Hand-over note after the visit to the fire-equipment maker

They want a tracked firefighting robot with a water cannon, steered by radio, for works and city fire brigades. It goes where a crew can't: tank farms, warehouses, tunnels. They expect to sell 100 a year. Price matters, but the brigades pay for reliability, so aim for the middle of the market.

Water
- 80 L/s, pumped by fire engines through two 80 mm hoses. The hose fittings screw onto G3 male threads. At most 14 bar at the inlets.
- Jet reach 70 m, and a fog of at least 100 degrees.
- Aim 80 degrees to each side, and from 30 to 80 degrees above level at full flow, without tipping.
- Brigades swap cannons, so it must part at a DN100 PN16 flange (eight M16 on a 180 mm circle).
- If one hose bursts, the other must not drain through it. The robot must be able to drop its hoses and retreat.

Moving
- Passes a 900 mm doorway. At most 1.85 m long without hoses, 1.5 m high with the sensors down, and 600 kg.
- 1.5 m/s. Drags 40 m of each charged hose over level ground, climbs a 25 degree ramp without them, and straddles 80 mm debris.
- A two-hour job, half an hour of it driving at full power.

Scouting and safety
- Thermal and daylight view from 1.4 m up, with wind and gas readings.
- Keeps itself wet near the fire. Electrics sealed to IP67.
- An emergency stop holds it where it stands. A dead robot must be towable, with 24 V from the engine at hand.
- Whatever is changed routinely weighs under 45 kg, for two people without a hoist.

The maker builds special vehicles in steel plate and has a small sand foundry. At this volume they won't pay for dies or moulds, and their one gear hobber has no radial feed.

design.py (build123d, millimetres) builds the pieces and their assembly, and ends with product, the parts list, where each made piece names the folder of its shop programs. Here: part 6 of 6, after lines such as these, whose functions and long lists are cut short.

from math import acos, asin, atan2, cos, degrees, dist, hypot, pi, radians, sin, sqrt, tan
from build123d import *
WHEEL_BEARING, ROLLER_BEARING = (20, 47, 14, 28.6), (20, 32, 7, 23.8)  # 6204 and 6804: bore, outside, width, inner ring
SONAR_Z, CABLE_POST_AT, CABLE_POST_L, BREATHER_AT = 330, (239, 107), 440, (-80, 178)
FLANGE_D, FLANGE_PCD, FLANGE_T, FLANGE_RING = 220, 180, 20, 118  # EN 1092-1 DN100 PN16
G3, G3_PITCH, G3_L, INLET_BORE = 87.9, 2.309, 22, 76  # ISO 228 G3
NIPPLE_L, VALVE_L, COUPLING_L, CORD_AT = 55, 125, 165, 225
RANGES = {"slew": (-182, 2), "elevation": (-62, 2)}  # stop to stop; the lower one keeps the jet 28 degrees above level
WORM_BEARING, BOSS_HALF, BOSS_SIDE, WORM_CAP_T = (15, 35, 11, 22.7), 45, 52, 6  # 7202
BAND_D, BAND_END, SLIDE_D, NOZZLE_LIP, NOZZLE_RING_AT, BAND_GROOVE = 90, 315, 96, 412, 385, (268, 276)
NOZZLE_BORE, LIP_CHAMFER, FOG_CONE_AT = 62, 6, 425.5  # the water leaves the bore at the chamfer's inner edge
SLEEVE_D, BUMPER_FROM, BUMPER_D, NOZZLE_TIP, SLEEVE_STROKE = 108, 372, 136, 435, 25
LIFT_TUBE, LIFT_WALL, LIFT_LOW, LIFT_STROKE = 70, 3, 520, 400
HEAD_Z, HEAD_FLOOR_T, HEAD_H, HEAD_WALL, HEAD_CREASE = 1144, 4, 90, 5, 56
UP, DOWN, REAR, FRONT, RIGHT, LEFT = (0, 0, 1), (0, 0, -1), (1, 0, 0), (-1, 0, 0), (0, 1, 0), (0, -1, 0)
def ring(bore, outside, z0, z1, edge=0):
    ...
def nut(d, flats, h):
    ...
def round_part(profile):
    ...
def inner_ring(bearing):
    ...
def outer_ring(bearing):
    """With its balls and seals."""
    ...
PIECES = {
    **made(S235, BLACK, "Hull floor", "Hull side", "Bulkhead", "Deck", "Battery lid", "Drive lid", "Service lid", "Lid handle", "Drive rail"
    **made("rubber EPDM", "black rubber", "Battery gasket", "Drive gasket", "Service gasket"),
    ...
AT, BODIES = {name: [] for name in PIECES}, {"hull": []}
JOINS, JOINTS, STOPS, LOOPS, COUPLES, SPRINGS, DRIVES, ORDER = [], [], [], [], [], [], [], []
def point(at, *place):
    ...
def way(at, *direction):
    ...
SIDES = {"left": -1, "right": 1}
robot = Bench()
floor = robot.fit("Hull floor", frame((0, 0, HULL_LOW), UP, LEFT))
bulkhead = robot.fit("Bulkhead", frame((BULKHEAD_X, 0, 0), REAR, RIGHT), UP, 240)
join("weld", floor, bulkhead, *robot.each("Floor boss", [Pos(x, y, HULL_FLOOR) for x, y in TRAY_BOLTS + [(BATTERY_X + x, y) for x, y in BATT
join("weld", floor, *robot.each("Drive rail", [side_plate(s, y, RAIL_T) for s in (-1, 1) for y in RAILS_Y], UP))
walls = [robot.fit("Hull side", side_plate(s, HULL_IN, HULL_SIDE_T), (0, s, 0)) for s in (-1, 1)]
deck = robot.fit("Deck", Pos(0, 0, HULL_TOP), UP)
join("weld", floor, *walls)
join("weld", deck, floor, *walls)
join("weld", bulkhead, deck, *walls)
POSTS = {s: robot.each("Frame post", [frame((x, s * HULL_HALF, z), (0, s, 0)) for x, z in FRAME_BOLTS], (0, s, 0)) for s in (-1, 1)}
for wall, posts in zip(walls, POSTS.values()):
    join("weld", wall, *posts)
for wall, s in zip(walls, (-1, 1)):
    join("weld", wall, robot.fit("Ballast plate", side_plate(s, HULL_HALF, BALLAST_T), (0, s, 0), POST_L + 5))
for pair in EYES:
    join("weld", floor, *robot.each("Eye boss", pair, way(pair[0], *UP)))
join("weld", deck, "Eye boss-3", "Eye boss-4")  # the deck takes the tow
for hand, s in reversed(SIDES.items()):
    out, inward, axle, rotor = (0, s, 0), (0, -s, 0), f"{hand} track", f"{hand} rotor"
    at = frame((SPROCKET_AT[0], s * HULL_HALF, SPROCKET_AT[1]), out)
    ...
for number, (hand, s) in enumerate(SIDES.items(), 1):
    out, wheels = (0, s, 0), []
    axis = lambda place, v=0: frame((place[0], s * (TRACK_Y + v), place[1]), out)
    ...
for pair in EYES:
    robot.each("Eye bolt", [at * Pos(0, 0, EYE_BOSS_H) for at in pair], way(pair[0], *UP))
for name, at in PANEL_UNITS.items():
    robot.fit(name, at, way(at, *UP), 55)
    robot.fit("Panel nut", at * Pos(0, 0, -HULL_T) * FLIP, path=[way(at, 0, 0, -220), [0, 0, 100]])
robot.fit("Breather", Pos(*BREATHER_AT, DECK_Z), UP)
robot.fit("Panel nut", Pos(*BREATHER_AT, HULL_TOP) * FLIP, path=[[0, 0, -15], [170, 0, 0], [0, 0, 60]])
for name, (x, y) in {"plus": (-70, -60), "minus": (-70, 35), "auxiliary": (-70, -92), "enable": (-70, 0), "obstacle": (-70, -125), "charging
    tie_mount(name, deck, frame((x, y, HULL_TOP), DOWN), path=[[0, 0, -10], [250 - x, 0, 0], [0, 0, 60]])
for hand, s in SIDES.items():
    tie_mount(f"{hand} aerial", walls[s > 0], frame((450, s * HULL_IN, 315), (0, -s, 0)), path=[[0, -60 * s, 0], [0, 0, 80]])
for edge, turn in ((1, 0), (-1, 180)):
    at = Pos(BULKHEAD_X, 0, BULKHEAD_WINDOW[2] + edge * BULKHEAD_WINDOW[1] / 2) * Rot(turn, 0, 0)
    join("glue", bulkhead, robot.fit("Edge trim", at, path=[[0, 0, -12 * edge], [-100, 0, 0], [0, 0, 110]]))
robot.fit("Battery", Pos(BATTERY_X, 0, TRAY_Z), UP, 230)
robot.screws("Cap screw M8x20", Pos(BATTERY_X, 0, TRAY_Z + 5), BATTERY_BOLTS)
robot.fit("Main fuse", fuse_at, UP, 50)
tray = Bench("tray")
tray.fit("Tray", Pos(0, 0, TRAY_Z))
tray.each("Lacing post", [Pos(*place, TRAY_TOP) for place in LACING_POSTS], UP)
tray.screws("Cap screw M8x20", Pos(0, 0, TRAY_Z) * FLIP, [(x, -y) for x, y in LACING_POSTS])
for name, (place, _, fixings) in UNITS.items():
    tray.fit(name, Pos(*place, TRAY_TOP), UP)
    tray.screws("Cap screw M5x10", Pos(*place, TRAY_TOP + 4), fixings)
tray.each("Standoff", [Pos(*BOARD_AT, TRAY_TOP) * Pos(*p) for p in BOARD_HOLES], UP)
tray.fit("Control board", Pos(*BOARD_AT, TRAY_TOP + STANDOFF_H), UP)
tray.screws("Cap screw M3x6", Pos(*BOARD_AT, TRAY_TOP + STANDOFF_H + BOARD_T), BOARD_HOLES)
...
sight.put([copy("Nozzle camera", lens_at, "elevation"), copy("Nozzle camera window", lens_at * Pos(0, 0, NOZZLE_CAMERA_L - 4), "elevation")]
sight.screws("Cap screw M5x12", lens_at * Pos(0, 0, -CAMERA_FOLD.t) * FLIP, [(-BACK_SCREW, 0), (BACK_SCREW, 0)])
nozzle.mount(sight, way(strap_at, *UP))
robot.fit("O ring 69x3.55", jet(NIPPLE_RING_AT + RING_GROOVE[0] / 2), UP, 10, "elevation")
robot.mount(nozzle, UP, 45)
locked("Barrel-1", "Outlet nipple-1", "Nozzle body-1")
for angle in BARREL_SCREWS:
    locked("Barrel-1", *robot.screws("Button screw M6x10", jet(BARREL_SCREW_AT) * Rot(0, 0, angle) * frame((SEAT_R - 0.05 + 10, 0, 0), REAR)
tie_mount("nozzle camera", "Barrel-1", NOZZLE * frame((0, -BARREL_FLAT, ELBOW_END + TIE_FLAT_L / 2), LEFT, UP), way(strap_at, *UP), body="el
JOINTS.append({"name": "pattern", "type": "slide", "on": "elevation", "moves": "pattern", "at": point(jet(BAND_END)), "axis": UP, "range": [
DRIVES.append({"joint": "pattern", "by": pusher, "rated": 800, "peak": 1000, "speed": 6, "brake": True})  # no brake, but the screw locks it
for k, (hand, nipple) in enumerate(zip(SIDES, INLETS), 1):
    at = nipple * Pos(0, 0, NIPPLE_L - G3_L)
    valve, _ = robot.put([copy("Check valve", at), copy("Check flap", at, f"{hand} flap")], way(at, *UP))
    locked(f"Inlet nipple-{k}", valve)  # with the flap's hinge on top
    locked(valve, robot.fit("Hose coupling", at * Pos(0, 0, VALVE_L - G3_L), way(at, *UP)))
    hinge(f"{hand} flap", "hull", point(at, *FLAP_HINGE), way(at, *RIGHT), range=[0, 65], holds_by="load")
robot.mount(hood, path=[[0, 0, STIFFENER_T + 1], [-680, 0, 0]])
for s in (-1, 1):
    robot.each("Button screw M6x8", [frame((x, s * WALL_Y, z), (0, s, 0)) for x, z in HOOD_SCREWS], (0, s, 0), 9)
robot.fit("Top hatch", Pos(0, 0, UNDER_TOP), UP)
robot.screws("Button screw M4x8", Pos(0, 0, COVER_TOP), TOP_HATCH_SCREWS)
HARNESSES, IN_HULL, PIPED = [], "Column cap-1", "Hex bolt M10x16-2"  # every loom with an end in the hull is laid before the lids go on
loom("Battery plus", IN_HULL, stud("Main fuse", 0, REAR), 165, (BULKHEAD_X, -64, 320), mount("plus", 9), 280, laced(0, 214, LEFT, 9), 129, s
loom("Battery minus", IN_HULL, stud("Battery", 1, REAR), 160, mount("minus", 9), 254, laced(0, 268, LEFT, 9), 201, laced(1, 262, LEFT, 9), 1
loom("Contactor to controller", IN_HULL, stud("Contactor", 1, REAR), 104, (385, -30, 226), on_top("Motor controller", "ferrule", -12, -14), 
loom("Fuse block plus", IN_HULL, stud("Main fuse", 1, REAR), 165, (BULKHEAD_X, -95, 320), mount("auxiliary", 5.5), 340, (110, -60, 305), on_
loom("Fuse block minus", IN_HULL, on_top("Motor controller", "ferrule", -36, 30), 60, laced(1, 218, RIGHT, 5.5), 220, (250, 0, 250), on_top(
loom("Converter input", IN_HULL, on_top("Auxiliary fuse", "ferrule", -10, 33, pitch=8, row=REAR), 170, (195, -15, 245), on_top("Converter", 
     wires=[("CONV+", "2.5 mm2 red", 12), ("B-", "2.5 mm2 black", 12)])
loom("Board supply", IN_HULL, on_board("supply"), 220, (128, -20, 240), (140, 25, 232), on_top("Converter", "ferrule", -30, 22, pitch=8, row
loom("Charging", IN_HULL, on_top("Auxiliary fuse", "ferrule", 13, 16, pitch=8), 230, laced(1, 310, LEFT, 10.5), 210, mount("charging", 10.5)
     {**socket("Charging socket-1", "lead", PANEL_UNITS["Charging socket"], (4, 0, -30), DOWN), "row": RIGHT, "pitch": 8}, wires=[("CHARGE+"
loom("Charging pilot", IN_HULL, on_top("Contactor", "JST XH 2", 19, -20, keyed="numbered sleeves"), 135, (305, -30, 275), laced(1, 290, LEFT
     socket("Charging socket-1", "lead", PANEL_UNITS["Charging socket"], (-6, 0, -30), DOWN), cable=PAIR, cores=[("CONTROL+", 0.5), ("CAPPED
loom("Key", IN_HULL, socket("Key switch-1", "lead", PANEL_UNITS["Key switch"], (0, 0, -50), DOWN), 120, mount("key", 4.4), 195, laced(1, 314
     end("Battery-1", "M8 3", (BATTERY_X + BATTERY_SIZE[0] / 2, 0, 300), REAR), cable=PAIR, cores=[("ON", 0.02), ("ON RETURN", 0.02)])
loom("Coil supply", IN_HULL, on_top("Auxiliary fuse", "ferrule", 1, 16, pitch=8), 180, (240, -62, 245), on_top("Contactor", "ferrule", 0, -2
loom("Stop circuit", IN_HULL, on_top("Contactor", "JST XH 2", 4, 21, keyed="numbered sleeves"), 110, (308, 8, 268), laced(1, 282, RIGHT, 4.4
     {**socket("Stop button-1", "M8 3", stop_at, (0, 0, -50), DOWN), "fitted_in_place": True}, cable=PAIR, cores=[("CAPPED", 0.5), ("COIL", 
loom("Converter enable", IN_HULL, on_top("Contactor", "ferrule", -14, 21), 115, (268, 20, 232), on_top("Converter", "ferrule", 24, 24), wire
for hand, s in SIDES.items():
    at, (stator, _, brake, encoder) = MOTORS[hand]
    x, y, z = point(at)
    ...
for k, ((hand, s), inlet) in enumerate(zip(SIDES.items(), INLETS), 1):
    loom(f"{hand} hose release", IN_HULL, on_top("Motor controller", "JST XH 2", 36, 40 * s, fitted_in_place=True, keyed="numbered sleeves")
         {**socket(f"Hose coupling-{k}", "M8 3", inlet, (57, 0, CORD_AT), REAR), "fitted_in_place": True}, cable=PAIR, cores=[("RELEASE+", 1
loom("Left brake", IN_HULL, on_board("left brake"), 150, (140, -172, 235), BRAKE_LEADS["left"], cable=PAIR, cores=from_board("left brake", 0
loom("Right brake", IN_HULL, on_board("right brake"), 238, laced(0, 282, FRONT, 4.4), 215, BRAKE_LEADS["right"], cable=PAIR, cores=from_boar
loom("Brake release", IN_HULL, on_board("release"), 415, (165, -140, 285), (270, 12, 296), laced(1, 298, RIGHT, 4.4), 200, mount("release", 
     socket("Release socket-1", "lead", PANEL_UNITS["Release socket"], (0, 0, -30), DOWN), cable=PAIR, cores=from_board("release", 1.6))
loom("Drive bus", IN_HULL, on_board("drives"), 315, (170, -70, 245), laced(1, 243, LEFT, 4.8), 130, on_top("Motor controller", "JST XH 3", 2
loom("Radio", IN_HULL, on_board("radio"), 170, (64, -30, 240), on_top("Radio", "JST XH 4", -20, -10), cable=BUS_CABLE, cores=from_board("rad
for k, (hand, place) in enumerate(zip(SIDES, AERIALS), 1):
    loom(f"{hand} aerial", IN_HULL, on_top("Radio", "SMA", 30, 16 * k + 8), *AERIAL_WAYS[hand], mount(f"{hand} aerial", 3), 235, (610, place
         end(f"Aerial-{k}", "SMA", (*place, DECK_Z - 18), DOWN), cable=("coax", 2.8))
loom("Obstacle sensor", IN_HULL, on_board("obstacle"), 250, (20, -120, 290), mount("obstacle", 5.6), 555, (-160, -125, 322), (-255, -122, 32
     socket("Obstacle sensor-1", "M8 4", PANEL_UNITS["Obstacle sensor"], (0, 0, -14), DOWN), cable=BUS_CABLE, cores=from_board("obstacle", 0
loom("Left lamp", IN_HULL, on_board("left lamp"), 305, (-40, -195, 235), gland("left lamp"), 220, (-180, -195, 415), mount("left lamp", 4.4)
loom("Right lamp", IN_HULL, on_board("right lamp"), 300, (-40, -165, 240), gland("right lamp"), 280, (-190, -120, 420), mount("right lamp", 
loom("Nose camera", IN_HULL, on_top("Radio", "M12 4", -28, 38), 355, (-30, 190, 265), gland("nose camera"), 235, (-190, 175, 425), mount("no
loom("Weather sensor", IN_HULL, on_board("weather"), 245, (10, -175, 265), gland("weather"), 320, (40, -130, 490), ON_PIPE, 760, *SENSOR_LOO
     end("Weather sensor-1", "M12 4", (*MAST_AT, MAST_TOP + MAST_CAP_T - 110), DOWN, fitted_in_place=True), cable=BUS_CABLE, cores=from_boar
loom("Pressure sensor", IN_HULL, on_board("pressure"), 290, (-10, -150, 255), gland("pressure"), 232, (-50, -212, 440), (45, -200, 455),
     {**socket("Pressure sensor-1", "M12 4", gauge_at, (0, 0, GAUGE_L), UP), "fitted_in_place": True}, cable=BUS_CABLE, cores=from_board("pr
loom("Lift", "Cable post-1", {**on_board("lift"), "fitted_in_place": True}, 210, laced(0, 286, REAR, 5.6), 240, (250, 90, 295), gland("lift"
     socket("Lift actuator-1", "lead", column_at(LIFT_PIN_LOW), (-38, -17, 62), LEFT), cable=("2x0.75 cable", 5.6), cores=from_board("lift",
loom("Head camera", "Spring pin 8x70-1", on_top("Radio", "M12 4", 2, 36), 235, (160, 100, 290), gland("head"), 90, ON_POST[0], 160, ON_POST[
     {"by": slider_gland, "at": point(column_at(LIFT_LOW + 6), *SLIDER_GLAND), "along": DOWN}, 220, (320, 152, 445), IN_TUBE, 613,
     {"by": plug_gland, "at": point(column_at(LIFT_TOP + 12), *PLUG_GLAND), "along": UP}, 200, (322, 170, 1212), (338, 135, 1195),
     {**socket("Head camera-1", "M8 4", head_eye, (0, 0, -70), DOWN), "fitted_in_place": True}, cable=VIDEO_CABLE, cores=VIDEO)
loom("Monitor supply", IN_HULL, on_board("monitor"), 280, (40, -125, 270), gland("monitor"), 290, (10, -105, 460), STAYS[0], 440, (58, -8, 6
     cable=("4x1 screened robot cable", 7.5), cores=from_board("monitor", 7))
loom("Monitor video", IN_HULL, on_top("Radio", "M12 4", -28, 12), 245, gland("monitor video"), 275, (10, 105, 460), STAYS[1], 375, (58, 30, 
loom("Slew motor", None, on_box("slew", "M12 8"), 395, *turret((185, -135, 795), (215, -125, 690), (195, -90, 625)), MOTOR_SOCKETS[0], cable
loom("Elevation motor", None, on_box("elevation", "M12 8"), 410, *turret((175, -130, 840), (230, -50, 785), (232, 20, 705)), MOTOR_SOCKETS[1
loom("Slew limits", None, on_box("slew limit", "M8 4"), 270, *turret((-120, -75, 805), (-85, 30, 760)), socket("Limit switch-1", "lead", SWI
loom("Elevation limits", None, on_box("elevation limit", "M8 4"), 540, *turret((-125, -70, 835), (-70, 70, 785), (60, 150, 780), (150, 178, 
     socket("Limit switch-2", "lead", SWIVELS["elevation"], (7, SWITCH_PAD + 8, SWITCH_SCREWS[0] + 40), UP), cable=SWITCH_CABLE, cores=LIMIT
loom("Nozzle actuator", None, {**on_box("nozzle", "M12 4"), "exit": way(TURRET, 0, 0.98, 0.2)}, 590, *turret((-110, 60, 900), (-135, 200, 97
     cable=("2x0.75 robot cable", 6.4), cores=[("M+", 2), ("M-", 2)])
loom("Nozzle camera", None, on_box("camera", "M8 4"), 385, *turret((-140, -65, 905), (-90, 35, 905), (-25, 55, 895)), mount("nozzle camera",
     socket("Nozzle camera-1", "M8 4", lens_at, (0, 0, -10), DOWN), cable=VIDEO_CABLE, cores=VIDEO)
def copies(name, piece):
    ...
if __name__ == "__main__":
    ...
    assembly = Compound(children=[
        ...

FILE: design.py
        *copies("Roller inner ring", inner_ring(ROLLER_BEARING)),  # Roller inner ring
        *copies("Worm outer ring", outer_ring(WORM_BEARING)),  # Worm outer ring
        *copies("Worm inner ring", inner_ring(WORM_BEARING)),  # Worm inner ring
        *copies("Spindle nut", nut(20, 30, 10)),  # Spindle nut
        *copies("Nut M6", nut(6, 10, 5.2)),  # Nut M6
        *copies("Nut M8", nut(8, 13, 6.8)),  # Nut M8
        *copies("Jack nut", nut(16, 24, 8)),  # Jack nut
        *copies("Cable post", round_part(ring(0, 8, -CABLE_POST_L, 0))),  # Cable post
    ])

    product = {
        "name": "Tracked firefighting robot with water monitor",
        "yearly": 100,
        "pieces": PIECES, "bodies": BODIES, "joins": JOINS, "joints": JOINTS, "stops": STOPS, "loops": LOOPS,
        "couples": COUPLES, "springs": SPRINGS, "drives": DRIVES, "order": ORDER, "harnesses": HARNESSES,
        "tools": [{"on": "Nozzle body-1", "at": point(jet(NOZZLE_TIP)), "payload_kg": 2}, {"on": "Sensor head-1", "at": point(column_at(HEAD_Z + HEAD_H)), "payload_kg": 3}],
        "show": [{"move": {"left track": 360, "right track": 360}, "seconds": 1.5},
                 {"move": {"slew": -90, "elevation": -55, "lift": LIFT_STROKE}, "seconds": 2},
                 {"move": {"pattern": SLEEVE_STROKE, "left flap": 60, "right flap": 60}, "light": True, "seconds": 1},
                 {"move": {"slew": -135, "elevation": -35}, "seconds": 1.5}],
        "spec": {
            "grams": 585000,
            "volts": 51.2, "watts": 5400, "ip": 67,  # of the hull; the cover only sheds water
            "mates": [["Inlet nipple-1", "G3"], ["Inlet nipple-2", "G3"], ["Riser flange-1", f"PCD {FLANGE_PCD}"]],
            "flows": [{"of": "water", "bar": 14, "in": point(at, 0, 0, NIPPLE_L + VALVE_L + COUPLING_L - 2 * G3_L - 10), "out": point(NOZZLE, NOZZLE_BORE / 2 - 4, 0, NOZZLE_LIP - LIP_CHAMFER),
                       "open": {f"{hand} flap": 65}} for hand, at in zip(SIDES, INLETS)],
            "loads": [{"on": "Nozzle body-1", "newtons": 4400, "way": DOWN, "at": point(jet(NOZZLE_LIP))},  # recoil at 14 bar, upright
                      {"on": "Outlet elbow-1", "newtons": 3600, "way": way(NOZZLE * Rot(RANGES["elevation"][0], 0, 0), *DOWN), "at": point(NOZZLE)},  # and of 80 L/s abeam, on the lower stop
                      {"on": "Eye bolt-3", "newtons": 2500, "way": REAR},  # half the drawbar pull
                      *[{"in": name, "bar": 14} for name in ("Inlet wye-1", "Main pipe-1", "Monitor bend-1", "Barrel-1")]],
        },
    }
